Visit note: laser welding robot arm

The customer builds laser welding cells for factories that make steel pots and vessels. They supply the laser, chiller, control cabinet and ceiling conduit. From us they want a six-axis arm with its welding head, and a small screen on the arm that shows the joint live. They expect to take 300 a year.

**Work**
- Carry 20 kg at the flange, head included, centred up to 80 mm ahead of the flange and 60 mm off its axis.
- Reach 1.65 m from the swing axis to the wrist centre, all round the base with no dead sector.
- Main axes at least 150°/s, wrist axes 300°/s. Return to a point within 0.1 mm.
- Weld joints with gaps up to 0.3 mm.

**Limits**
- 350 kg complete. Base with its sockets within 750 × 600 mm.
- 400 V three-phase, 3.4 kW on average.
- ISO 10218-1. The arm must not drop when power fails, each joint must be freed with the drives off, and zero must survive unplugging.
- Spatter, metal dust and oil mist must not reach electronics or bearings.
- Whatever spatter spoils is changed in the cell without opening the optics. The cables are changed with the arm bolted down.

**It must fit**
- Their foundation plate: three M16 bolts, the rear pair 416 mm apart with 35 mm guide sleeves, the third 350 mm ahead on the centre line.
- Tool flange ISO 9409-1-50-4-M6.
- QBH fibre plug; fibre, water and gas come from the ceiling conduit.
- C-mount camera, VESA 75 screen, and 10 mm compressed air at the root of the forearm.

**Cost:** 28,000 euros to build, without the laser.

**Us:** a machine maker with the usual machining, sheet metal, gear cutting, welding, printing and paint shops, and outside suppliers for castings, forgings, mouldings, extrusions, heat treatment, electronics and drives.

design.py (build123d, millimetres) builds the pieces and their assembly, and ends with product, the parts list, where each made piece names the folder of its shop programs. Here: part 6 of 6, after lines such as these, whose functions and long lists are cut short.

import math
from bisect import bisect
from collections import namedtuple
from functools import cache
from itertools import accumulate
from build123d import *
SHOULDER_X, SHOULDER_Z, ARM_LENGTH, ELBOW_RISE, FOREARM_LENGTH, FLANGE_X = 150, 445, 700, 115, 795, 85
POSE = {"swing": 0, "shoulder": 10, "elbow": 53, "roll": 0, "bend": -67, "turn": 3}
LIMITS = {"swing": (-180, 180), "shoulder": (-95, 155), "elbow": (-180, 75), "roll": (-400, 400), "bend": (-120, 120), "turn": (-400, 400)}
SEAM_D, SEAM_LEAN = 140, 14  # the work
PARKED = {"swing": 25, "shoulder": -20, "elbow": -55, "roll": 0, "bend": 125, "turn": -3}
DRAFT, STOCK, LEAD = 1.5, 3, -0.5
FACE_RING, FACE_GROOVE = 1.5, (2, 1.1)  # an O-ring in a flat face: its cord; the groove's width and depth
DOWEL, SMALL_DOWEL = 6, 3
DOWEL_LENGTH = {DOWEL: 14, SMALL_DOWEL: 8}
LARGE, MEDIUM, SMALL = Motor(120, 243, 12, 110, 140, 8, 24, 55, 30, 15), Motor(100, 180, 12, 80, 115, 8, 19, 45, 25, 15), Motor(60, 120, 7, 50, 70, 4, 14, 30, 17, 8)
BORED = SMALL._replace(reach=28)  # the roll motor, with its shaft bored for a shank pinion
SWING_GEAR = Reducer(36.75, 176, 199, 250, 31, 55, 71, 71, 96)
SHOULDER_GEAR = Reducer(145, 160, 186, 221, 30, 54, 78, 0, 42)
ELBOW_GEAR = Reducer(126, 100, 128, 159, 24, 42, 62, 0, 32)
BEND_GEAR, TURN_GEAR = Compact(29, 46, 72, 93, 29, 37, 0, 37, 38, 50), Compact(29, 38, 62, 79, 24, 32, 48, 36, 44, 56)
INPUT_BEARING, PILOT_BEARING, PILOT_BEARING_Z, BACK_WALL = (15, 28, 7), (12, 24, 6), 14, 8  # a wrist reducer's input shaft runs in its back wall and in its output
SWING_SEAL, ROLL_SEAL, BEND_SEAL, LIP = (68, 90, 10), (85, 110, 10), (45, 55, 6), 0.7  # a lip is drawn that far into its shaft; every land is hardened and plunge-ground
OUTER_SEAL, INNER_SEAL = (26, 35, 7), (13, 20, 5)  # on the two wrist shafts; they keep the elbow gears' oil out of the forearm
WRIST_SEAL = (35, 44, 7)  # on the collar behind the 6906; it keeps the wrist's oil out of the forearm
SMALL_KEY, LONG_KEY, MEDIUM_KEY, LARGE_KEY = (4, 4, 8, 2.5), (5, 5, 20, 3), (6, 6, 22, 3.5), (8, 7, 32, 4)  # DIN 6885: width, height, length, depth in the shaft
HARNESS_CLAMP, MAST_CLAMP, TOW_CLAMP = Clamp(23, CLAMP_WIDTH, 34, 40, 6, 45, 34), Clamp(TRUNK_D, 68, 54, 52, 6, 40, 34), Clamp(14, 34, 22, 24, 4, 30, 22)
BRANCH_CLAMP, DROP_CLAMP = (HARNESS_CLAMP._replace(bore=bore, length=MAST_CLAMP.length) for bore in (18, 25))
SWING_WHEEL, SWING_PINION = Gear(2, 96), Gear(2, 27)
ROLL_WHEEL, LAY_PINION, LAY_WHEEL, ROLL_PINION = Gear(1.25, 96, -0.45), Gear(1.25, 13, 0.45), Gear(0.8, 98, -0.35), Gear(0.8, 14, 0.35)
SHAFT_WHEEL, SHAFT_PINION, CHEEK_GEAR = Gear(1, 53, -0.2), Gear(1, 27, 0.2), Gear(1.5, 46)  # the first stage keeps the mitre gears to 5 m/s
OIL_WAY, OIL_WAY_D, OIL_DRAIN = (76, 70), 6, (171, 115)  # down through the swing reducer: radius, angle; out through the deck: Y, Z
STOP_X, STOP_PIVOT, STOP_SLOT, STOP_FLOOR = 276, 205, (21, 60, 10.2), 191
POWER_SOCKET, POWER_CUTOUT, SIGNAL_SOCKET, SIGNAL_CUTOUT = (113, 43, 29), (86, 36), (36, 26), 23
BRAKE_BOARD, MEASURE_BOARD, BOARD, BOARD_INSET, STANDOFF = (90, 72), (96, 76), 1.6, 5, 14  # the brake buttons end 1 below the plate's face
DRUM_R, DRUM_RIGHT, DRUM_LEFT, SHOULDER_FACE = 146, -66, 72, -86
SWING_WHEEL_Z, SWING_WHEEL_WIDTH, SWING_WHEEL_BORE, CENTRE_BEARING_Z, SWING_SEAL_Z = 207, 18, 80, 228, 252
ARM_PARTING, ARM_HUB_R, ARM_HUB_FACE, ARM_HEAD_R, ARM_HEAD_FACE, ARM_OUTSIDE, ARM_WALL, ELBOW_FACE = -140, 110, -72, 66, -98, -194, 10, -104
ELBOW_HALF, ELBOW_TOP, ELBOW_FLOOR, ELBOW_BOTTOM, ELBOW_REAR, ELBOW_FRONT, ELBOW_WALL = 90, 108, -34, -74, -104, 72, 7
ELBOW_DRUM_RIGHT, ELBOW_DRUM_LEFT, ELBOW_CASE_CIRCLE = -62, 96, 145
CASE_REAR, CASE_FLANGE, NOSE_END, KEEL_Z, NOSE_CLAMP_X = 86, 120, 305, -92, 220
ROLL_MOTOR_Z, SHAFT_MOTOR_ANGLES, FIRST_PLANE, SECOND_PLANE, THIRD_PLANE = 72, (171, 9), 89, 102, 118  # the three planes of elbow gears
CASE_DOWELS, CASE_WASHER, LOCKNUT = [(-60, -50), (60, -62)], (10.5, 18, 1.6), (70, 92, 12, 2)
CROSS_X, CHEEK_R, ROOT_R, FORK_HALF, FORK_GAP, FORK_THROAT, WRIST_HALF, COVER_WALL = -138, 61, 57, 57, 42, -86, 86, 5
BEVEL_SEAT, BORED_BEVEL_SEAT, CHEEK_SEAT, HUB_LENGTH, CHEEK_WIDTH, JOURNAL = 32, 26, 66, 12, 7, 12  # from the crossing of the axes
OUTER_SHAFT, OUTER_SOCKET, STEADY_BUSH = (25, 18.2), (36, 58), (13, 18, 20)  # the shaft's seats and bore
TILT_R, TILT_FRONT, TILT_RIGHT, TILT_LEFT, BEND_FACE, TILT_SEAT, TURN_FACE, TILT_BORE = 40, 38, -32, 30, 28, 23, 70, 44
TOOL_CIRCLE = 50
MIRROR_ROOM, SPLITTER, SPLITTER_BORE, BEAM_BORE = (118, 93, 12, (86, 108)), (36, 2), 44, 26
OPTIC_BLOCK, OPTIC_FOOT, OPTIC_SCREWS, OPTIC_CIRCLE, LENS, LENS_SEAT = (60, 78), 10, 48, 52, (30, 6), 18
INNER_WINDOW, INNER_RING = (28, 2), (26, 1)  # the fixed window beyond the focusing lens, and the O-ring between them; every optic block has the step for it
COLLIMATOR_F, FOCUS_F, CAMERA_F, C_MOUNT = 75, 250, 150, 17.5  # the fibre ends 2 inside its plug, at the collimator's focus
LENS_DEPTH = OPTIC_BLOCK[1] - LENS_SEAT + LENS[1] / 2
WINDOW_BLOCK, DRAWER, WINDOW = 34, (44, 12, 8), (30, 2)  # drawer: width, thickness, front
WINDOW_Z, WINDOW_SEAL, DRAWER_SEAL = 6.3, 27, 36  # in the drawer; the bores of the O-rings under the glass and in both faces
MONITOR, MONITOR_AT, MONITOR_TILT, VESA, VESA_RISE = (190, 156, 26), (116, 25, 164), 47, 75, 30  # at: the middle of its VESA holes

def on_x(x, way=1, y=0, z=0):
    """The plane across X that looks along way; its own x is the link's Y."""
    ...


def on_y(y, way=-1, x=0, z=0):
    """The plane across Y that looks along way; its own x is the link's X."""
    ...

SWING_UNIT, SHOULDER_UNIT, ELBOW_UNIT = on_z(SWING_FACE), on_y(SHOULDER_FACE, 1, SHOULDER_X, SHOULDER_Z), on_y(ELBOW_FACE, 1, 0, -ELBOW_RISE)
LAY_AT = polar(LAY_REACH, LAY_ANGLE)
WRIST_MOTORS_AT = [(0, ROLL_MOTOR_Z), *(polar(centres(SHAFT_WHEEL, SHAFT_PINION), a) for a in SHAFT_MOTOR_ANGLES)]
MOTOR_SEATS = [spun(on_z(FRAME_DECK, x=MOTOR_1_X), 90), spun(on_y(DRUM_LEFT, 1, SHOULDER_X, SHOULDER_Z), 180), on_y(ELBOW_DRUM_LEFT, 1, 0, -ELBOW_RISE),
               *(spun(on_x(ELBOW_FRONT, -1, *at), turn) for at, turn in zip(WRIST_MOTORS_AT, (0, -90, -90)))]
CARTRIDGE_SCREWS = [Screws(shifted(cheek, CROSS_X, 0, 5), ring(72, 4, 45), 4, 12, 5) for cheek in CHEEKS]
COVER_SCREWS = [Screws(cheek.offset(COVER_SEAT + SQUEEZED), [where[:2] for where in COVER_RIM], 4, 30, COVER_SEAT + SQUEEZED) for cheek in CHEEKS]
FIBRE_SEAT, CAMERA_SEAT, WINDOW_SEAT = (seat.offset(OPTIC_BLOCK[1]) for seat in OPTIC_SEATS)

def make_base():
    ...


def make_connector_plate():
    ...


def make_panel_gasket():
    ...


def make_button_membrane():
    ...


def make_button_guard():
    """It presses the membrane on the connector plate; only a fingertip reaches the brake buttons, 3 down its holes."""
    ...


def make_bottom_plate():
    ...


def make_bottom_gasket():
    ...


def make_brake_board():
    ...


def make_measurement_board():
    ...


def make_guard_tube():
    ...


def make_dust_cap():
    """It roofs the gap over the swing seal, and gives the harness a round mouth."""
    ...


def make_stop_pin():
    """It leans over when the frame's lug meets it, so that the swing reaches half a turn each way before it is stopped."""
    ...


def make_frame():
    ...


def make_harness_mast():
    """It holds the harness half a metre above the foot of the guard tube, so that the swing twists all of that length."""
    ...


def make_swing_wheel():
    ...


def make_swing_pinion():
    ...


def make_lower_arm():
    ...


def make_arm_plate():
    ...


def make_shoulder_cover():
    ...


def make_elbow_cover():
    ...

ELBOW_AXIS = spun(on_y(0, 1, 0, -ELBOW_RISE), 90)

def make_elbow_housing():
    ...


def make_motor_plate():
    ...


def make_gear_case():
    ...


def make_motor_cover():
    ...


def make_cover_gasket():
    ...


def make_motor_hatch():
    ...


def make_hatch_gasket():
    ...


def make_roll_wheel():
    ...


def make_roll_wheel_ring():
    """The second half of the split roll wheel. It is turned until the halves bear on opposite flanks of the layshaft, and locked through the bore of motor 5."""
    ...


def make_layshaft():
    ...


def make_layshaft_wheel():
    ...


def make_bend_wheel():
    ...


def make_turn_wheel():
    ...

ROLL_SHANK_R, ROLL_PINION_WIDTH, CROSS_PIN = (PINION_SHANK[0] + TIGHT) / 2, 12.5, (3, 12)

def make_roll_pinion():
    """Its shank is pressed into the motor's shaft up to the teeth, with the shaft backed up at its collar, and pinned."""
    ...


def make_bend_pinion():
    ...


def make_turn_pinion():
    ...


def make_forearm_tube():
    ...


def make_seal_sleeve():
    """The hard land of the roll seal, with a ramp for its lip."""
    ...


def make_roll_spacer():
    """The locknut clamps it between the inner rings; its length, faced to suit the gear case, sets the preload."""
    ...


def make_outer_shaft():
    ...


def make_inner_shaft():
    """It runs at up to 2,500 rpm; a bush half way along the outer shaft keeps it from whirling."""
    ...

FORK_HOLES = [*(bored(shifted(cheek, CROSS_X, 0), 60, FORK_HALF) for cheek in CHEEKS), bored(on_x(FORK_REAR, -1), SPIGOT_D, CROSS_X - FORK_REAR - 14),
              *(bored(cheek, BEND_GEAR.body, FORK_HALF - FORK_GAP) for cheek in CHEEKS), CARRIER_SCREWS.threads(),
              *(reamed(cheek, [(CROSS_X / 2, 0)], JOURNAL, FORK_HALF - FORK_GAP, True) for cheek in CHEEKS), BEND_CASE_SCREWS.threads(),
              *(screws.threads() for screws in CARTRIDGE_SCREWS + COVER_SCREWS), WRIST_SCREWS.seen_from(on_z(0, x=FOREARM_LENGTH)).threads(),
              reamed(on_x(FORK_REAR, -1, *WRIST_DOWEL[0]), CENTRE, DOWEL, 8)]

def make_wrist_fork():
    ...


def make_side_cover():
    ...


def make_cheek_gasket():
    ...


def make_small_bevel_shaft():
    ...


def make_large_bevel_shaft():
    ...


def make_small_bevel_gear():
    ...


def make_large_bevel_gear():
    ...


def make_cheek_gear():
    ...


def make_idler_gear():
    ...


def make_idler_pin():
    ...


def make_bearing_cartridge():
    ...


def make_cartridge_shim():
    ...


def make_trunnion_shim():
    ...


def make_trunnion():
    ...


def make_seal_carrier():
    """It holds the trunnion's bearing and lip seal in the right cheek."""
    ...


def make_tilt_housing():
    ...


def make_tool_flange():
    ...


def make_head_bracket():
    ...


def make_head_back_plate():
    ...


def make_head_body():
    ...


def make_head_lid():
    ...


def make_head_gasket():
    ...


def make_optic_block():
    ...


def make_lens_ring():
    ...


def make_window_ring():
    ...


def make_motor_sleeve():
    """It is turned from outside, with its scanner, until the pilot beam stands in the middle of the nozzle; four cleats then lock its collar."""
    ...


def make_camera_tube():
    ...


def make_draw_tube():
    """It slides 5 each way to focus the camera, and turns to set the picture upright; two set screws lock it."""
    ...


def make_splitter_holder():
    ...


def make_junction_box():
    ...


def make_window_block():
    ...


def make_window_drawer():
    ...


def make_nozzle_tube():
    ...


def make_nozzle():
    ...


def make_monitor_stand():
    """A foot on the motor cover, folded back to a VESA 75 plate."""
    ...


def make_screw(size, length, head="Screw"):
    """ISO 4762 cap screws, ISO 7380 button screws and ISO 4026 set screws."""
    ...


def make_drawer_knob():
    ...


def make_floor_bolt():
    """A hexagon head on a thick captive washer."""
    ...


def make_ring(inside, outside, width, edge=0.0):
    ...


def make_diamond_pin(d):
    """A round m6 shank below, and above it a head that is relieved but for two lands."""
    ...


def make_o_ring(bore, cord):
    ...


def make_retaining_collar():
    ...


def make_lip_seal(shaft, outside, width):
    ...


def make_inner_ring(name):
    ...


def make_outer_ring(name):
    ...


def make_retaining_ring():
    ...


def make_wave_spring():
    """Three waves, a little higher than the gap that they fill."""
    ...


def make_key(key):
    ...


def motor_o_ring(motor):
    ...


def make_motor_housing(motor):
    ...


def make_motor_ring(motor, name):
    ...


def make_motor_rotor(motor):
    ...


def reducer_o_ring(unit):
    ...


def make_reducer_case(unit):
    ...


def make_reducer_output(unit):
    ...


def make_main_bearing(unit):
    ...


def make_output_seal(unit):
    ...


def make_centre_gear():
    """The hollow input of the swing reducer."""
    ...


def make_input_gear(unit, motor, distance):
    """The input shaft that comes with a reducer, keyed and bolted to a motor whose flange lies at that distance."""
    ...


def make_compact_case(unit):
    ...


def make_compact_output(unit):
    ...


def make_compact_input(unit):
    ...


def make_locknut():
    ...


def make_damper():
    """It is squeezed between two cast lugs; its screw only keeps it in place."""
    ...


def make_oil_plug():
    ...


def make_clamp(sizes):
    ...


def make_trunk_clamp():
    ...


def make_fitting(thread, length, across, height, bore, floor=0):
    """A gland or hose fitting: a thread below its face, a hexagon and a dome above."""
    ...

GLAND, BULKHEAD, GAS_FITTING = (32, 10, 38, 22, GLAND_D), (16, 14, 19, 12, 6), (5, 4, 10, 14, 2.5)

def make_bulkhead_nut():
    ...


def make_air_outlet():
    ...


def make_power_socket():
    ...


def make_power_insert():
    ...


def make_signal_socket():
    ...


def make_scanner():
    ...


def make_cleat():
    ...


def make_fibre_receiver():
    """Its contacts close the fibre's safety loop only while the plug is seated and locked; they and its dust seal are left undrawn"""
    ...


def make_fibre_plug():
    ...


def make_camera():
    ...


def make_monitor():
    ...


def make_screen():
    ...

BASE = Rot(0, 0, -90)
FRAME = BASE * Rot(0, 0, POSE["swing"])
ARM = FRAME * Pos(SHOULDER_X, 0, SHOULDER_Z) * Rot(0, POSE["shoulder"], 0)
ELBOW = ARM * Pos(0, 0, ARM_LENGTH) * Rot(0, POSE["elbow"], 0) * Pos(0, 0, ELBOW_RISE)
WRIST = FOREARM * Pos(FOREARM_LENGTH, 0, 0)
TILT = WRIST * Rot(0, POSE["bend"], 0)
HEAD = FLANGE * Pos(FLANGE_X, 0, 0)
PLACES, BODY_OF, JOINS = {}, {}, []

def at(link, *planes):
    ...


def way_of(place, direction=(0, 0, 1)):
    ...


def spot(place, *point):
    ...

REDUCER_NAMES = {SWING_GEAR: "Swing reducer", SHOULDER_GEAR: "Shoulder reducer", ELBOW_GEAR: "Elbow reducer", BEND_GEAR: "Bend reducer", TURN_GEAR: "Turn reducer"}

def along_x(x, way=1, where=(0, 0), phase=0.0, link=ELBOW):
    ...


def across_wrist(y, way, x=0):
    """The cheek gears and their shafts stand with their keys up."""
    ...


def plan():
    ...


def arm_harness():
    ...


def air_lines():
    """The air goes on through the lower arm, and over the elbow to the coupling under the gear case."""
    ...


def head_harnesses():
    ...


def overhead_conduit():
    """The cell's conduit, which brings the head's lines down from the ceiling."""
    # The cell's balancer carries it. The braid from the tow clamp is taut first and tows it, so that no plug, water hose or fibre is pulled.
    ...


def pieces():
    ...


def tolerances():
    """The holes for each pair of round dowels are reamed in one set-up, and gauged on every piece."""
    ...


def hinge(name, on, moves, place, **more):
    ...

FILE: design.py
def joints():
    axes = [("swing", "base", "frame", at(FRAME, SWING_UNIT)), ("shoulder", "frame", "lower arm", at(ARM, on_y(0, 1))), ("elbow", "lower arm", "elbow", at(ELBOW, ELBOW_AXIS)),
            ("roll", "elbow", "forearm", along_x(NOSE_END)), ("bend", "forearm", "tilt", at(WRIST, on_y(0, 1))), ("turn", "tilt", "flange", at(TILT, on_x(FLANGE_X)))]
    shafts = [("centre gear", "frame", FRAME * Pos(0, 0, SWING_WHEEL_Z)), ("rotor 1", "frame", at(FRAME, MOTOR_SEATS[0])), ("rotor 2", "frame", at(FRAME, MOTOR_SEATS[1])),
              ("rotor 3", "elbow", at(ELBOW, MOTOR_SEATS[2])), *((f"rotor {k}", "elbow", along_x(ELBOW_FRONT, 1, where)) for k, where in enumerate(WRIST_MOTORS_AT, 4)),
              ("layshaft", "elbow", along_x(THIRD_PLANE, 1, LAY_AT)), ("outer shaft", "forearm", along_x(THIRD_PLANE)), ("inner shaft", "forearm", along_x(THIRD_PLANE)),
              *((f"{side} {part}", "forearm", across_wrist(way * CHEEK_SEAT, 1, x)) for side, way in (("left", 1), ("right", -1)) for part, x in (("cross shaft", CROSS_X), ("idler", CROSS_X / 2))),
              ("bend input", "forearm", across_wrist(CHEEK_SEAT, 1)), ("trunnion shaft", "tilt", across_wrist(-CHEEK_SEAT, 1)), ("turn input", "tilt", at(TILT, on_x(TILT_FRONT)))]
    return [*(hinge(*axis, range=[limit - POSE[axis[0]] for limit in LIMITS[axis[0]]]) for axis in axes), *(hinge(name, on, name, place) for name, on, place in shafts),
            hinge("stop pin", "base", "stop pin", at(BASE, on_x(STOP_X, 1, 0, STOP_PIVOT)), range=[-18, 18])]


def couples():
    units = [("centre gear", "swing", SWING_GEAR, 1), ("rotor 2", "shoulder", SHOULDER_GEAR, 1), ("rotor 3", "elbow", ELBOW_GEAR, -1), ("bend input", "bend", BEND_GEAR, -1), ("turn input", "turn", TURN_GEAR, -1)]
    first = -SHAFT_WHEEL.teeth / SHAFT_PINION.teeth
    gears = [("rotor 1", "centre gear", -SWING_WHEEL.teeth / SWING_PINION.teeth, "Swing pinion-1", "Swing wheel-1"),
             ("layshaft", "roll", -ROLL_WHEEL.teeth / LAY_PINION.teeth, "Layshaft-1", "Roll wheel-1"), ("rotor 4", "layshaft", -LAY_WHEEL.teeth / ROLL_PINION.teeth, "Roll pinion-1", "Layshaft wheel-1"),
             ("left idler", "bend input", -1, "Idler gear-1", "Cheek gear-2"), ("left cross shaft", "left idler", -1, "Cheek gear-1", "Idler gear-1"),
             ("outer shaft", "left cross shaft", 1, "Large bevel gear-1", "Large bevel shaft-1"), ("rotor 5", "outer shaft", first, "Bend pinion-1", "Bend wheel-1"),
             ("trunnion shaft", "turn input", 1, "Small bevel shaft-1", "Small bevel gear-2"), ("right idler", "trunnion shaft", -1, "Idler gear-2", "Cheek gear-4"),
             ("right cross shaft", "right idler", -1, "Cheek gear-3", "Idler gear-2"), ("inner shaft", "right cross shaft", -1, "Small bevel gear-1", "Small bevel shaft-2"),
             ("rotor 6", "inner shaft", first, "Turn pinion-1", "Turn wheel-1")]
    return [*({"follows": follows, "drive": drive, "ratio": way * unit.ratio, "between": [f"{REDUCER_NAMES[unit]} {part}-1" for part in ("input", "output")], "unit": True} for follows, drive, unit, way in units),
            *({"follows": follows, "drive": drive, "ratio": ratio, "between": between} for follows, drive, ratio, *between in gears)]


def drives():
    """Each servo drive limits its current to the peak that the gearing bears."""
    rows = [("swing", "Large", 1, 950, 2400, 175, None), ("shoulder", "Large", 2, 1100, 3000, 175, None), ("elbow", "Medium", 1, 410, 1000, 175, None),
            ("roll", "Roll", 1, 60, 170, 360, None), ("bend", "Small", 1, 44, 96, 360, "roll"), ("turn", "Small", 2, 21, 44, 500, "bend")]
    return [{"joint": joint, "by": [f"{size} motor stator-{k}", f"{size} motor rotor-{k}"], "rated": rated, "peak": peak, "speed": speed, "brake": True, **({"with": other} if other else {})}
            for joint, size, k, rated, peak, speed, other in rows]


def axes_for(head):
    """The six joint values that bring the head to that place."""
    def angle(y, x):
        return math.degrees(math.atan2(y, x))

    def corner(a, b, opposite):
        return math.degrees(math.acos((a * a + b * b - opposite * opposite) / (2 * a * b)))

    x, y, z = spot(BASE.inverse() * head, -FLANGE_X, 0, 0)
    out, up, forearm = math.hypot(x, y) - SHOULDER_X, z - SHOULDER_Z, math.hypot(FOREARM_LENGTH, ELBOW_RISE)
    swing, shoulder = angle(y, x), angle(out, up) - corner(ARM_LENGTH, math.hypot(out, up), forearm)
    elbow = 90 + angle(ELBOW_RISE, FOREARM_LENGTH) - corner(ARM_LENGTH, forearm, math.hypot(out, up))
    wrist = (BASE * Rot(0, 0, swing) * Rot(0, shoulder + elbow, 0)).inverse() * head
    x, y, z = way_of(wrist, (1, 0, 0))
    roll, bend = angle(-y, z), -angle(math.hypot(y, z), x)
    _, y, z = way_of((Rot(roll, 0, 0) * Rot(0, bend, 0)).inverse() * wrist, (0, 1, 0))
    return {axis: round(value - POSE[axis], 1) for axis, value in zip(POSE, (swing, shoulder, elbow, roll, bend, angle(z, y)))}


def show():
    focus = Pos(WINDOW_SEAT.offset(FOCUS_F - LENS_DEPTH).origin)
    pot = Pos((HEAD * focus).position) * BASE * Pos(SEAM_D / 2, 0, 0)
    seam = [axes_for(pot * Rot(0, 0, a) * Pos(SEAM_D / 2, 0, 0) * Rot(0, SEAM_LEAN, 0) * Rot(0, 0, -a) * focus.inverse()) for a in range(180, 541, 30)]
    return [{"move": seam[0], "seconds": 0.5}, *({"move": axes, "seconds": 0.25, "steady": True} for axes in seam[1:]),
            {"move": PARKED, "seconds": 1.5}, {"move": dict.fromkeys(POSE, 0), "seconds": 1.5}]


if __name__ == "__main__":
    order = plan()
    assembly = Compound(children=[
        PLACES["Base"][0] * make_base(),  # Base-1
        PLACES["Stop pin"][0] * make_stop_pin(),  # Stop pin-1
        PLACES["Screw M8x55"][0] * make_screw(8, 55),  # Screw M8x55-1
        PLACES["Drain plug"][0] * make_screw(10, 8, "Set screw"),  # Drain plug-1
        *[place * make_diamond_pin(DOWEL) for place in PLACES["Diamond pin 6x14"]],  # Diamond pin 6x14
        *[place * make_ring(0, DOWEL, DOWEL_LENGTH[DOWEL], LEAD) for place in PLACES["Dowel 6x14"]],  # Dowel 6x14
        PLACES["Drain O-ring"][0] * make_o_ring(OIL_WAY_D + 1, FACE_RING),  # Drain O-ring-1
        PLACES["Frame"][0] * make_frame(),  # Frame-1
        PLACES["Swing seal"][0] * make_lip_seal(*SWING_SEAL),  # Swing seal-1
        PLACES["Bearing 6816 inner ring"][0] * make_inner_ring("6816"),  # Bearing 6816 inner ring-1
        PLACES["Bearing 6816 outer ring"][0] * make_outer_ring("6816"),  # Bearing 6816 outer ring-1
        PLACES["Swing reducer case"][0] * make_reducer_case(SWING_GEAR),  # Swing reducer case-1
        PLACES["Swing reducer output"][0] * make_reducer_output(SWING_GEAR),  # Swing reducer output-1
        *[place * make_main_bearing(SWING_GEAR) for place in PLACES["Swing reducer bearing"]],  # Swing reducer bearing
        PLACES["Swing reducer seal"][0] * make_output_seal(SWING_GEAR),  # Swing reducer seal-1
        PLACES["Swing reducer O-ring"][0] * make_o_ring(*reducer_o_ring(SWING_GEAR)),  # Swing reducer O-ring-1
        PLACES["Swing reducer input"][0] * make_centre_gear(),  # Swing reducer input-1
        PLACES["Swing wheel"][0] * make_swing_wheel(),  # Swing wheel-1
        *[place * make_screw(6, 20) for place in PLACES["Screw M6x20"]],  # Screw M6x20
        *[place * make_screw(10, 40) for place in PLACES["Screw M10x40"]],  # Screw M10x40
        *[place * make_screw(12, 45) for place in PLACES["Screw M12x45"]],  # Screw M12x45
        PLACES["Guard tube"][0] * make_guard_tube(),  # Guard tube-1
        PLACES["Guard O-ring"][0] * make_o_ring(68, 2),  # Guard O-ring-1
        *[place * make_screw(5, 16) for place in PLACES["Screw M5x16"]],  # Screw M5x16
        PLACES["Dust cap"][0] * make_dust_cap(),  # Dust cap-1
        *[place * make_screw(6, 45) for place in PLACES["Screw M6x45"]],  # Screw M6x45
        *[place * make_motor_housing(LARGE) for place in PLACES["Large motor housing"]],  # Large motor housing
        *[place * make_motor_rotor(LARGE) for place in PLACES["Large motor rotor"]],  # Large motor rotor
        *[place * make_o_ring(*motor_o_ring(LARGE)) for place in PLACES["Large motor O-ring"]],  # Large motor O-ring
        *[place * make_motor_ring(LARGE, "stator") for place in PLACES["Large motor stator"]],  # Large motor stator
        *[place * make_motor_ring(LARGE, "brake") for place in PLACES["Large motor brake"]],  # Large motor brake
        *[place * make_motor_ring(LARGE, "resolver") for place in PLACES["Large motor resolver"]],  # Large motor resolver
        *[place * make_motor_ring(LARGE, "bearing") for place in PLACES["Large motor bearing"]],  # Large motor bearing
        *[place * make_key(LARGE_KEY) for place in PLACES["Key 8x7x32"]],  # Key 8x7x32
        PLACES["Swing pinion"][0] * make_swing_pinion(),  # Swing pinion-1
        PLACES["Pinion washer"][0] * make_ring(9, 28, 3),  # Pinion washer-1
        PLACES["Screw M8x20"][0] * make_screw(8, 20),  # Screw M8x20-1
        *[place * make_screw(8, 25) for place in PLACES["Screw M8x25"]],  # Screw M8x25
        *[place * make_oil_plug() for place in PLACES["Oil plug"]],  # Oil plug
        PLACES["Trunk clamp"][0] * make_trunk_clamp(),  # Trunk clamp-1
        PLACES["Harness mast"][0] * make_harness_mast(),  # Harness mast-1
        *[place * make_screw(8, 16) for place in PLACES["Screw M8x16"]],  # Screw M8x16
        PLACES["Mast clamp"][0] * make_clamp(MAST_CLAMP),  # Mast clamp-1
        PLACES["Drop clamp"][0] * make_clamp(DROP_CLAMP),  # Drop clamp-1
        PLACES["Branch clamp"][0] * make_clamp(BRANCH_CLAMP),  # Branch clamp-1
        *[place * make_screw(6, 40) for place in PLACES["Screw M6x40"]],  # Screw M6x40
        *[place * make_clamp(HARNESS_CLAMP) for place in PLACES["Harness clamp"]],  # Harness clamp
        PLACES["Shoulder reducer case"][0] * make_reducer_case(SHOULDER_GEAR),  # Shoulder reducer case-1
        PLACES["Shoulder reducer output"][0] * make_reducer_output(SHOULDER_GEAR),  # Shoulder reducer output-1
        *[place * make_main_bearing(SHOULDER_GEAR) for place in PLACES["Shoulder reducer bearing"]],  # Shoulder reducer bearing
        PLACES["Shoulder reducer seal"][0] * make_output_seal(SHOULDER_GEAR),  # Shoulder reducer seal-1
        PLACES["Shoulder reducer O-ring"][0] * make_o_ring(*reducer_o_ring(SHOULDER_GEAR)),  # Shoulder reducer O-ring-1
        PLACES["Shoulder reducer input"][0] * make_input_gear(SHOULDER_GEAR, LARGE, DRUM_LEFT - SHOULDER_FACE),  # Shoulder reducer input-1
        PLACES["Screw M8x60"][0] * make_screw(8, 60),  # Screw M8x60-1
        *[place * make_damper() for place in PLACES["Damper"]],  # Damper
        *[place * make_screw(5, 14) for place in PLACES["Screw M5x14"]],  # Screw M5x14
        PLACES["Lower arm"][0] * make_lower_arm(),  # Lower arm-1
        PLACES["Arm plate"][0] * make_arm_plate(),  # Arm plate-1
        *[place * make_screw(5, 8, "Button screw") for place in PLACES["Button screw M5x8"]],  # Button screw M5x8
        *[place * make_screw(10, 35) for place in PLACES["Screw M10x35"]],  # Screw M10x35
        PLACES["Gear case"][0] * make_gear_case(),  # Gear case-1
        PLACES["Forearm tube"][0] * make_forearm_tube(),  # Forearm tube-1
        PLACES["Seal sleeve"][0] * make_seal_sleeve(),  # Seal sleeve-1
        PLACES["Roll seal"][0] * make_lip_seal(*ROLL_SEAL),  # Roll seal-1
        *[place * make_inner_ring("71914") for place in PLACES["Bearing 71914 inner ring"]],  # Bearing 71914 inner ring
        *[place * make_outer_ring("71914") for place in PLACES["Bearing 71914 outer ring"]],  # Bearing 71914 outer ring
        PLACES["Roll spacer"][0] * make_roll_spacer(),  # Roll spacer-1
        PLACES["Locknut"][0] * make_locknut(),  # Locknut-1
        PLACES["Bearing NKIA5901 inner ring"][0] * make_inner_ring("NKIA5901"),  # Bearing NKIA5901 inner ring-1
        PLACES["Bearing NKIA5901 outer ring"][0] * make_outer_ring("NKIA5901"),  # Bearing NKIA5901 outer ring-1
        PLACES["Roll wheel"][0] * make_roll_wheel(),  # Roll wheel-1
        PLACES["Outer shaft seal"][0] * make_lip_seal(*OUTER_SEAL),  # Outer shaft seal-1
        *[place * make_screw(6, 30) for place in PLACES["Screw M6x30"]],  # Screw M6x30
        PLACES["Roll wheel ring"][0] * make_roll_wheel_ring(),  # Roll wheel ring-1
        *[place * make_screw(5, 20) for place in PLACES["Screw M5x20"]],  # Screw M5x20
        PLACES["Wrist seal"][0] * make_lip_seal(*WRIST_SEAL),  # Wrist seal-1
        PLACES["Outer shaft"][0] * make_outer_shaft(),  # Outer shaft-1
        *[place * make_key(SMALL_KEY) for place in PLACES["Key 4x4x8"]],  # Key 4x4x8
        PLACES["Steady bush"][0] * make_ring(*STEADY_BUSH, LEAD),  # Steady bush-1
        PLACES["Inner shaft seal"][0] * make_lip_seal(*INNER_SEAL),  # Inner shaft seal-1
        PLACES["Large bevel gear"][0] * make_large_bevel_gear(),  # Large bevel gear-1
        PLACES["Bearing 6906 inner ring"][0] * make_inner_ring("6906"),  # Bearing 6906 inner ring-1
        PLACES["Bearing 6906 outer ring"][0] * make_outer_ring("6906"),  # Bearing 6906 outer ring-1
        PLACES["Retaining collar"][0] * make_retaining_collar(),  # Retaining collar-1
        PLACES["Bearing 6805 inner ring"][0] * make_inner_ring("6805"),  # Bearing 6805 inner ring-1
        PLACES["Bearing 6805 outer ring"][0] * make_outer_ring("6805"),  # Bearing 6805 outer ring-1
        PLACES["Bend wheel"][0] * make_bend_wheel(),  # Bend wheel-1
        PLACES["Inner shaft"][0] * make_inner_shaft(),  # Inner shaft-1
        *[place * make_inner_ring("6901") for place in PLACES["Bearing 6901 inner ring"]],  # Bearing 6901 inner ring
        *[place * make_outer_ring("6901") for place in PLACES["Bearing 6901 outer ring"]],  # Bearing 6901 outer ring
        *[place * make_small_bevel_gear() for place in PLACES["Small bevel gear"]],  # Small bevel gear
        PLACES["Turn wheel"][0] * make_turn_wheel(),  # Turn wheel-1
        PLACES["Layshaft"][0] * make_layshaft(),  # Layshaft-1
        *[place * make_key(LONG_KEY) for place in PLACES["Key 5x5x20"]],  # Key 5x5x20
        PLACES["Layshaft wheel"][0] * make_layshaft_wheel(),  # Layshaft wheel-1
        *[place * make_ring(0, DOWEL, 30, LEAD) for place in PLACES["Dowel 6x30"]],  # Dowel 6x30
        PLACES["Motor plate"][0] * make_motor_plate(),  # Motor plate-1
        PLACES["Wave spring"][0] * make_wave_spring(),  # Wave spring-1
        PLACES["Bearing 6001 inner ring"][0] * make_inner_ring("6001"),  # Bearing 6001 inner ring-1
        PLACES["Bearing 6001 outer ring"][0] * make_outer_ring("6001"),  # Bearing 6001 outer ring-1
        PLACES["Roll motor housing"][0] * make_motor_housing(BORED),  # Roll motor housing-1
        PLACES["Roll motor rotor"][0] * make_motor_rotor(BORED),  # Roll motor rotor-1
        PLACES["Roll motor O-ring"][0] * make_o_ring(*motor_o_ring(BORED)),  # Roll motor O-ring-1
        PLACES["Roll motor stator"][0] * make_motor_ring(BORED, "stator"),  # Roll motor stator-1
        PLACES["Roll motor brake"][0] * make_motor_ring(BORED, "brake"),  # Roll motor brake-1
        PLACES["Roll motor resolver"][0] * make_motor_ring(BORED, "resolver"),  # Roll motor resolver-1
        *[place * make_motor_ring(BORED, "bearing") for place in PLACES["Roll motor bearing"]],  # Roll motor bearing
        PLACES["Roll pinion"][0] * make_roll_pinion(),  # Roll pinion-1
        PLACES["Spring pin"][0] * make_ring(1.8, *CROSS_PIN),  # Spring pin-1
        *[place * make_screw(4, 14) for place in PLACES["Screw M4x14"]],  # Screw M4x14
        PLACES["Elbow housing"][0] * make_elbow_housing(),  # Elbow housing-1
        *[place * make_ring(*CASE_WASHER) for place in PLACES["Case washer"]],  # Case washer
        *[place * make_screw(10, 65) for place in PLACES["Screw M10x65"]],  # Screw M10x65
        *[place * make_motor_housing(SMALL) for place in PLACES["Small motor housing"]],  # Small motor housing
        *[place * make_motor_rotor(SMALL) for place in PLACES["Small motor rotor"]],  # Small motor rotor
        *[place * make_o_ring(*motor_o_ring(SMALL)) for place in PLACES["Small motor O-ring"]],  # Small motor O-ring
        *[place * make_motor_ring(SMALL, "stator") for place in PLACES["Small motor stator"]],  # Small motor stator
        *[place * make_motor_ring(SMALL, "brake") for place in PLACES["Small motor brake"]],  # Small motor brake
        *[place * make_motor_ring(SMALL, "resolver") for place in PLACES["Small motor resolver"]],  # Small motor resolver
        *[place * make_motor_ring(SMALL, "bearing") for place in PLACES["Small motor bearing"]],  # Small motor bearing
        PLACES["Bend pinion"][0] * make_bend_pinion(),  # Bend pinion-1
        *[place * make_screw(4, 5, "Set screw") for place in PLACES["Set screw M4x5"]],  # Set screw M4x5
        PLACES["Turn pinion"][0] * make_turn_pinion(),  # Turn pinion-1
        PLACES["Wrist O-ring"][0] * make_o_ring(59, 2),  # Wrist O-ring-1
        PLACES["Wrist fork"][0] * make_wrist_fork(),  # Wrist fork-1
        PLACES["Tilt housing"][0] * make_tilt_housing(),  # Tilt housing-1
        *[place * make_ring(0, SMALL_DOWEL, DOWEL_LENGTH[SMALL_DOWEL], -0.3) for place in PLACES["Dowel 3x8"]],  # Dowel 3x8
        *[place * make_diamond_pin(SMALL_DOWEL) for place in PLACES["Diamond pin 3x8"]],  # Diamond pin 3x8
        PLACES["Bend reducer case"][0] * make_compact_case(BEND_GEAR),  # Bend reducer case-1
        PLACES["Bend reducer output"][0] * make_compact_output(BEND_GEAR),  # Bend reducer output-1
        PLACES["Bend reducer input"][0] * make_compact_input(BEND_GEAR),  # Bend reducer input-1
        PLACES["Bend reducer bearing"][0] * make_ring(*INPUT_BEARING),  # Bend reducer bearing-1
        PLACES["Bend reducer pilot bearing"][0] * make_ring(*PILOT_BEARING),  # Bend reducer pilot bearing-1
        *[place * make_screw(5, 12, "Button screw") for place in PLACES["Button screw M5x12"]],  # Button screw M5x12
        PLACES["Trunnion shim"][0] * make_trunnion_shim(),  # Trunnion shim-1
        PLACES["Trunnion"][0] * make_trunnion(),  # Trunnion-1
        *[place * make_small_bevel_shaft() for place in PLACES["Small bevel shaft"]],  # Small bevel shaft
        *[place * make_screw(4, 12) for place in PLACES["Screw M4x12"]],  # Screw M4x12
        PLACES["Seal carrier"][0] * make_seal_carrier(),  # Seal carrier-1
        PLACES["Bend seal"][0] * make_lip_seal(*BEND_SEAL),  # Bend seal-1
        PLACES["Bearing 6809 inner ring"][0] * make_inner_ring("6809"),  # Bearing 6809 inner ring-1
        PLACES["Bearing 6809 outer ring"][0] * make_outer_ring("6809"),  # Bearing 6809 outer ring-1
        *[place * make_cartridge_shim() for place in PLACES["Cartridge shim"]],  # Cartridge shim
        *[place * make_bearing_cartridge() for place in PLACES["Bearing cartridge"]],  # Bearing cartridge
        PLACES["Large bevel shaft"][0] * make_large_bevel_shaft(),  # Large bevel shaft-1
        *[place * make_idler_pin() for place in PLACES["Idler pin"]],  # Idler pin
        *[place * make_idler_gear() for place in PLACES["Idler gear"]],  # Idler gear
        *[place * make_cheek_gear() for place in PLACES["Cheek gear"]],  # Cheek gear
        *[place * make_retaining_ring() for place in PLACES["Retaining ring"]],  # Retaining ring
        *[place * make_cheek_gasket() for place in PLACES["Cheek gasket"]],  # Cheek gasket
        *[place * make_side_cover() for place in PLACES["Side cover"]],  # Side cover
        *[place * make_screw(4, 30) for place in PLACES["Screw M4x30"]],  # Screw M4x30
        PLACES["Turn reducer case"][0] * make_compact_case(TURN_GEAR),  # Turn reducer case-1
        PLACES["Turn reducer output"][0] * make_compact_output(TURN_GEAR),  # Turn reducer output-1
        PLACES["Turn reducer input"][0] * make_compact_input(TURN_GEAR),  # Turn reducer input-1
        PLACES["Turn reducer bearing"][0] * make_ring(*INPUT_BEARING),  # Turn reducer bearing-1
        PLACES["Turn reducer pilot bearing"][0] * make_ring(*PILOT_BEARING),  # Turn reducer pilot bearing-1
        *[place * make_screw(4, 16) for place in PLACES["Screw M4x16"]],  # Screw M4x16
        PLACES["Tool flange"][0] * make_tool_flange(),  # Tool flange-1
        *[place * make_screw(5, 12) for place in PLACES["Screw M5x12"]],  # Screw M5x12
        *[place * make_screw(6, 25) for place in PLACES["Screw M6x25"]],  # Screw M6x25
        PLACES["Elbow reducer case"][0] * make_reducer_case(ELBOW_GEAR),  # Elbow reducer case-1
        PLACES["Elbow reducer output"][0] * make_reducer_output(ELBOW_GEAR),  # Elbow reducer output-1
        *[place * make_main_bearing(ELBOW_GEAR) for place in PLACES["Elbow reducer bearing"]],  # Elbow reducer bearing
        PLACES["Elbow reducer seal"][0] * make_output_seal(ELBOW_GEAR),  # Elbow reducer seal-1
        PLACES["Elbow reducer O-ring"][0] * make_o_ring(*reducer_o_ring(ELBOW_GEAR)),  # Elbow reducer O-ring-1
        *[place * make_screw(6, 35) for place in PLACES["Screw M6x35"]],  # Screw M6x35
        PLACES["Medium motor housing"][0] * make_motor_housing(MEDIUM),  # Medium motor housing-1
        PLACES["Medium motor rotor"][0] * make_motor_rotor(MEDIUM),  # Medium motor rotor-1
        PLACES["Medium motor O-ring"][0] * make_o_ring(*motor_o_ring(MEDIUM)),  # Medium motor O-ring-1
        PLACES["Medium motor stator"][0] * make_motor_ring(MEDIUM, "stator"),  # Medium motor stator-1
        PLACES["Medium motor brake"][0] * make_motor_ring(MEDIUM, "brake"),  # Medium motor brake-1
        PLACES["Medium motor resolver"][0] * make_motor_ring(MEDIUM, "resolver"),  # Medium motor resolver-1
        *[place * make_motor_ring(MEDIUM, "bearing") for place in PLACES["Medium motor bearing"]],  # Medium motor bearing
        PLACES["Key 6x6x22"][0] * make_key(MEDIUM_KEY),  # Key 6x6x22-1
        PLACES["Elbow reducer input"][0] * make_input_gear(ELBOW_GEAR, MEDIUM, ELBOW_DRUM_LEFT - ELBOW_FACE),  # Elbow reducer input-1
        PLACES["Screw M6x60"][0] * make_screw(6, 60),  # Screw M6x60-1
        PLACES["Harness gland"][0] * make_fitting(*GLAND),  # Harness gland-1
        PLACES["Air outlet"][0] * make_air_outlet(),  # Air outlet-1
        *[place * make_screw(8, 30) for place in PLACES["Screw M8x30"]],  # Screw M8x30
        PLACES["Shoulder cover"][0] * make_shoulder_cover(),  # Shoulder cover-1
        *[place * make_fitting(*BULKHEAD) for place in PLACES["Air bulkhead"]],  # Air bulkhead
        *[place * make_bulkhead_nut() for place in PLACES["Bulkhead nut"]],  # Bulkhead nut
        *[place * make_screw(4, 10, "Button screw") for place in PLACES["Button screw M4x10"]],  # Button screw M4x10
        PLACES["Elbow cover"][0] * make_elbow_cover(),  # Elbow cover-1
        PLACES["Panel gasket"][0] * make_panel_gasket(),  # Panel gasket-1
        PLACES["Connector plate"][0] * make_connector_plate(),  # Connector plate-1
        *[place * make_ring(3, 4.2, STANDOFF) for place in PLACES["Standoff"]],  # Standoff
        PLACES["Brake board"][0] * make_brake_board(),  # Brake board-1
        PLACES["Measurement board"][0] * make_measurement_board(),  # Measurement board-1
        *[place * make_screw(3, 6) for place in PLACES["Screw M3x6"]],  # Screw M3x6
        PLACES["Power socket"][0] * make_power_socket(),  # Power socket-1
        *[place * make_screw(4, 8) for place in PLACES["Screw M4x8"]],  # Screw M4x8
        PLACES["Signal socket"][0] * make_signal_socket(),  # Signal socket-1
        PLACES["Power insert"][0] * make_power_insert(),  # Power insert-1
        PLACES["Signal insert"][0] * make_ring(0, 21, SIGNAL_SOCKET[1]),  # Signal insert-1
        PLACES["Button membrane"][0] * make_button_membrane(),  # Button membrane-1
        PLACES["Button guard"][0] * make_button_guard(),  # Button guard-1
        PLACES["Screw M6x12"][0] * make_screw(6, 12),  # Screw M6x12-1
        PLACES["Bottom gasket"][0] * make_bottom_gasket(),  # Bottom gasket-1
        PLACES["Bottom plate"][0] * make_bottom_plate(),  # Bottom plate-1
        PLACES["Cover gasket"][0] * make_cover_gasket(),  # Cover gasket-1
        PLACES["Motor cover"][0] * make_motor_cover(),  # Motor cover-1
        *[place * make_screw(5, 16, "Button screw") for place in PLACES["Button screw M5x16"]],  # Button screw M5x16
        PLACES["Vent plug"][0] * make_oil_plug(),  # Vent plug-1
        PLACES["Hatch gasket"][0] * make_hatch_gasket(),  # Hatch gasket-1
        PLACES["Motor hatch"][0] * make_motor_hatch(),  # Motor hatch-1
        *[place * make_floor_bolt() for place in PLACES["Floor bolt M16x46"]],  # Floor bolt M16x46
        PLACES["Head bracket"][0] * make_head_bracket(),  # Head bracket-1
        PLACES["Head body"][0] * make_head_body(),  # Head body-1
        PLACES["Head back plate"][0] * make_head_back_plate(),  # Head back plate-1
        PLACES["Splitter holder"][0] * make_splitter_holder(),  # Splitter holder-1
        PLACES["Beam splitter"][0] * make_ring(0, *SPLITTER),  # Beam splitter-1
        *[place * make_motor_sleeve() for place in PLACES["Motor sleeve"]],  # Motor sleeve
        *[place * make_scanner() for place in PLACES["Scanner"]],  # Scanner
        *[place * make_screw(5, 10, "Set screw") for place in PLACES["Set screw M5x10"]],  # Set screw M5x10
        *[place * make_cleat() for place in PLACES["Servo cleat"]],  # Servo cleat
        *[place * make_optic_block() for place in PLACES["Optic block"]],  # Optic block
        PLACES["Collimating lens"][0] * make_ring(0, *LENS),  # Collimating lens-1
        *[place * make_lens_ring() for place in PLACES["Lens ring"]],  # Lens ring
        PLACES["Camera lens"][0] * make_ring(0, *LENS),  # Camera lens-1
        PLACES["Focusing lens"][0] * make_ring(0, *LENS),  # Focusing lens-1
        PLACES["Inner window"][0] * make_ring(0, *INNER_WINDOW),  # Inner window-1
        PLACES["Inner O-ring"][0] * make_o_ring(*INNER_RING),  # Inner O-ring-1
        PLACES["Junction box"][0] * make_junction_box(),  # Junction box-1
        PLACES["Scanner socket"][0] * make_fitting(16, 6, 19, 12, 8, 8),  # Scanner socket-1
        *[place * make_screw(3, 20) for place in PLACES["Screw M3x20"]],  # Screw M3x20
        PLACES["Head gasket"][0] * make_head_gasket(),  # Head gasket-1
        PLACES["Head lid"][0] * make_head_lid(),  # Head lid-1
        PLACES["Fibre receiver"][0] * make_fibre_receiver(),  # Fibre receiver-1
        PLACES["Camera tube"][0] * make_camera_tube(),  # Camera tube-1
        PLACES["Draw tube"][0] * make_draw_tube(),  # Draw tube-1
        PLACES["Camera"][0] * make_camera(),  # Camera-1
        *[place * make_screw(4, 6, "Set screw") for place in PLACES["Set screw M4x6"]],  # Set screw M4x6
        PLACES["Window block"][0] * make_window_block(),  # Window block-1
        PLACES["Window drawer"][0] * make_window_drawer(),  # Window drawer-1
        PLACES["Window O-ring"][0] * make_o_ring(WINDOW_SEAL, FACE_RING),  # Window O-ring-1
        PLACES["Protective window"][0] * make_ring(0, *WINDOW),  # Protective window-1
        PLACES["Window ring"][0] * make_window_ring(),  # Window ring-1
        *[place * make_o_ring(DRAWER_SEAL, FACE_RING) for place in PLACES["Drawer O-ring"]],  # Drawer O-ring
        *[place * make_screw(3, 14) for place in PLACES["Screw M3x14"]],  # Screw M3x14
        PLACES["Drawer knob"][0] * make_drawer_knob(),  # Drawer knob-1
        PLACES["Gas fitting"][0] * make_fitting(*GAS_FITTING),  # Gas fitting-1
        PLACES["Nozzle tube"][0] * make_nozzle_tube(),  # Nozzle tube-1
        PLACES["Nozzle"][0] * make_nozzle(),  # Nozzle-1
        PLACES["Fibre plug"][0] * make_fibre_plug(),  # Fibre plug-1
        PLACES["Tow clamp"][0] * make_clamp(TOW_CLAMP),  # Tow clamp-1
        PLACES["Monitor stand"][0] * make_monitor_stand(),  # Monitor stand-1
        PLACES["Monitor"][0] * make_monitor(),  # Monitor-1
        PLACES["Monitor screen"][0] * make_screen(),  # Monitor screen-1
        *[place * make_screw(4, 12, "Button screw") for place in PLACES["Button screw M4x12"]],  # Button screw M4x12
        *[place * make_screw(4, 10) for place in PLACES["Screw M4x10"]],  # Screw M4x10
    ])
    bodies = {body: [name for name in BODY_OF if BODY_OF[name] == body] for body in BODY_OF.values()}

    product = {
        "name": "Laser welding robot, 6 axes, 20 kg, 1.65 m",
        "yearly": 300,
        "pieces": pieces(),
        "bodies": bodies,
        "joins": JOINS,  # gears are also keyed, and they and the small bearings are set with retaining compound; m6 dowels, seals and clinched standoffs are drawn size on size
        "tolerances": tolerances(),
        "joints": joints(),
        "couples": couples(),  # rotors 5 and 6 also turn with the roll, and the train from rotor 6 to the right idler with the bend
        "followers": [{"joint": "stop pin", "between": ["Stop pin-1", "Frame-1"], "pushed": True}],  # once pushed, the pin falls on to the end of its slot
        "drives": drives(),  # the turn's motor goes with the roll as well as the bend; the scanners' swing of 0.1 degree is left out
        "tools": [{"on": "Tool flange-1", "at": spot(HEAD), "payload_kg": 20}],
        "harnesses": [arm_harness(), *air_lines(), *head_harnesses()],
        "cables": [overhead_conduit()],
        "order": order,
        "show": show(),
        "stands": False,
        "mounted": ["Base-1"],  # the two locating sleeves come with the foundation
        "part_of": "laser welding cell",
        "spec": {"grams": 282000,
                 "volts": 400, "watts": 3400, "mates": [["Tool flange-1", f"PCD {TOOL_CIRCLE}"], ["Monitor stand-1", f"VESA {VESA}"]]},
    }
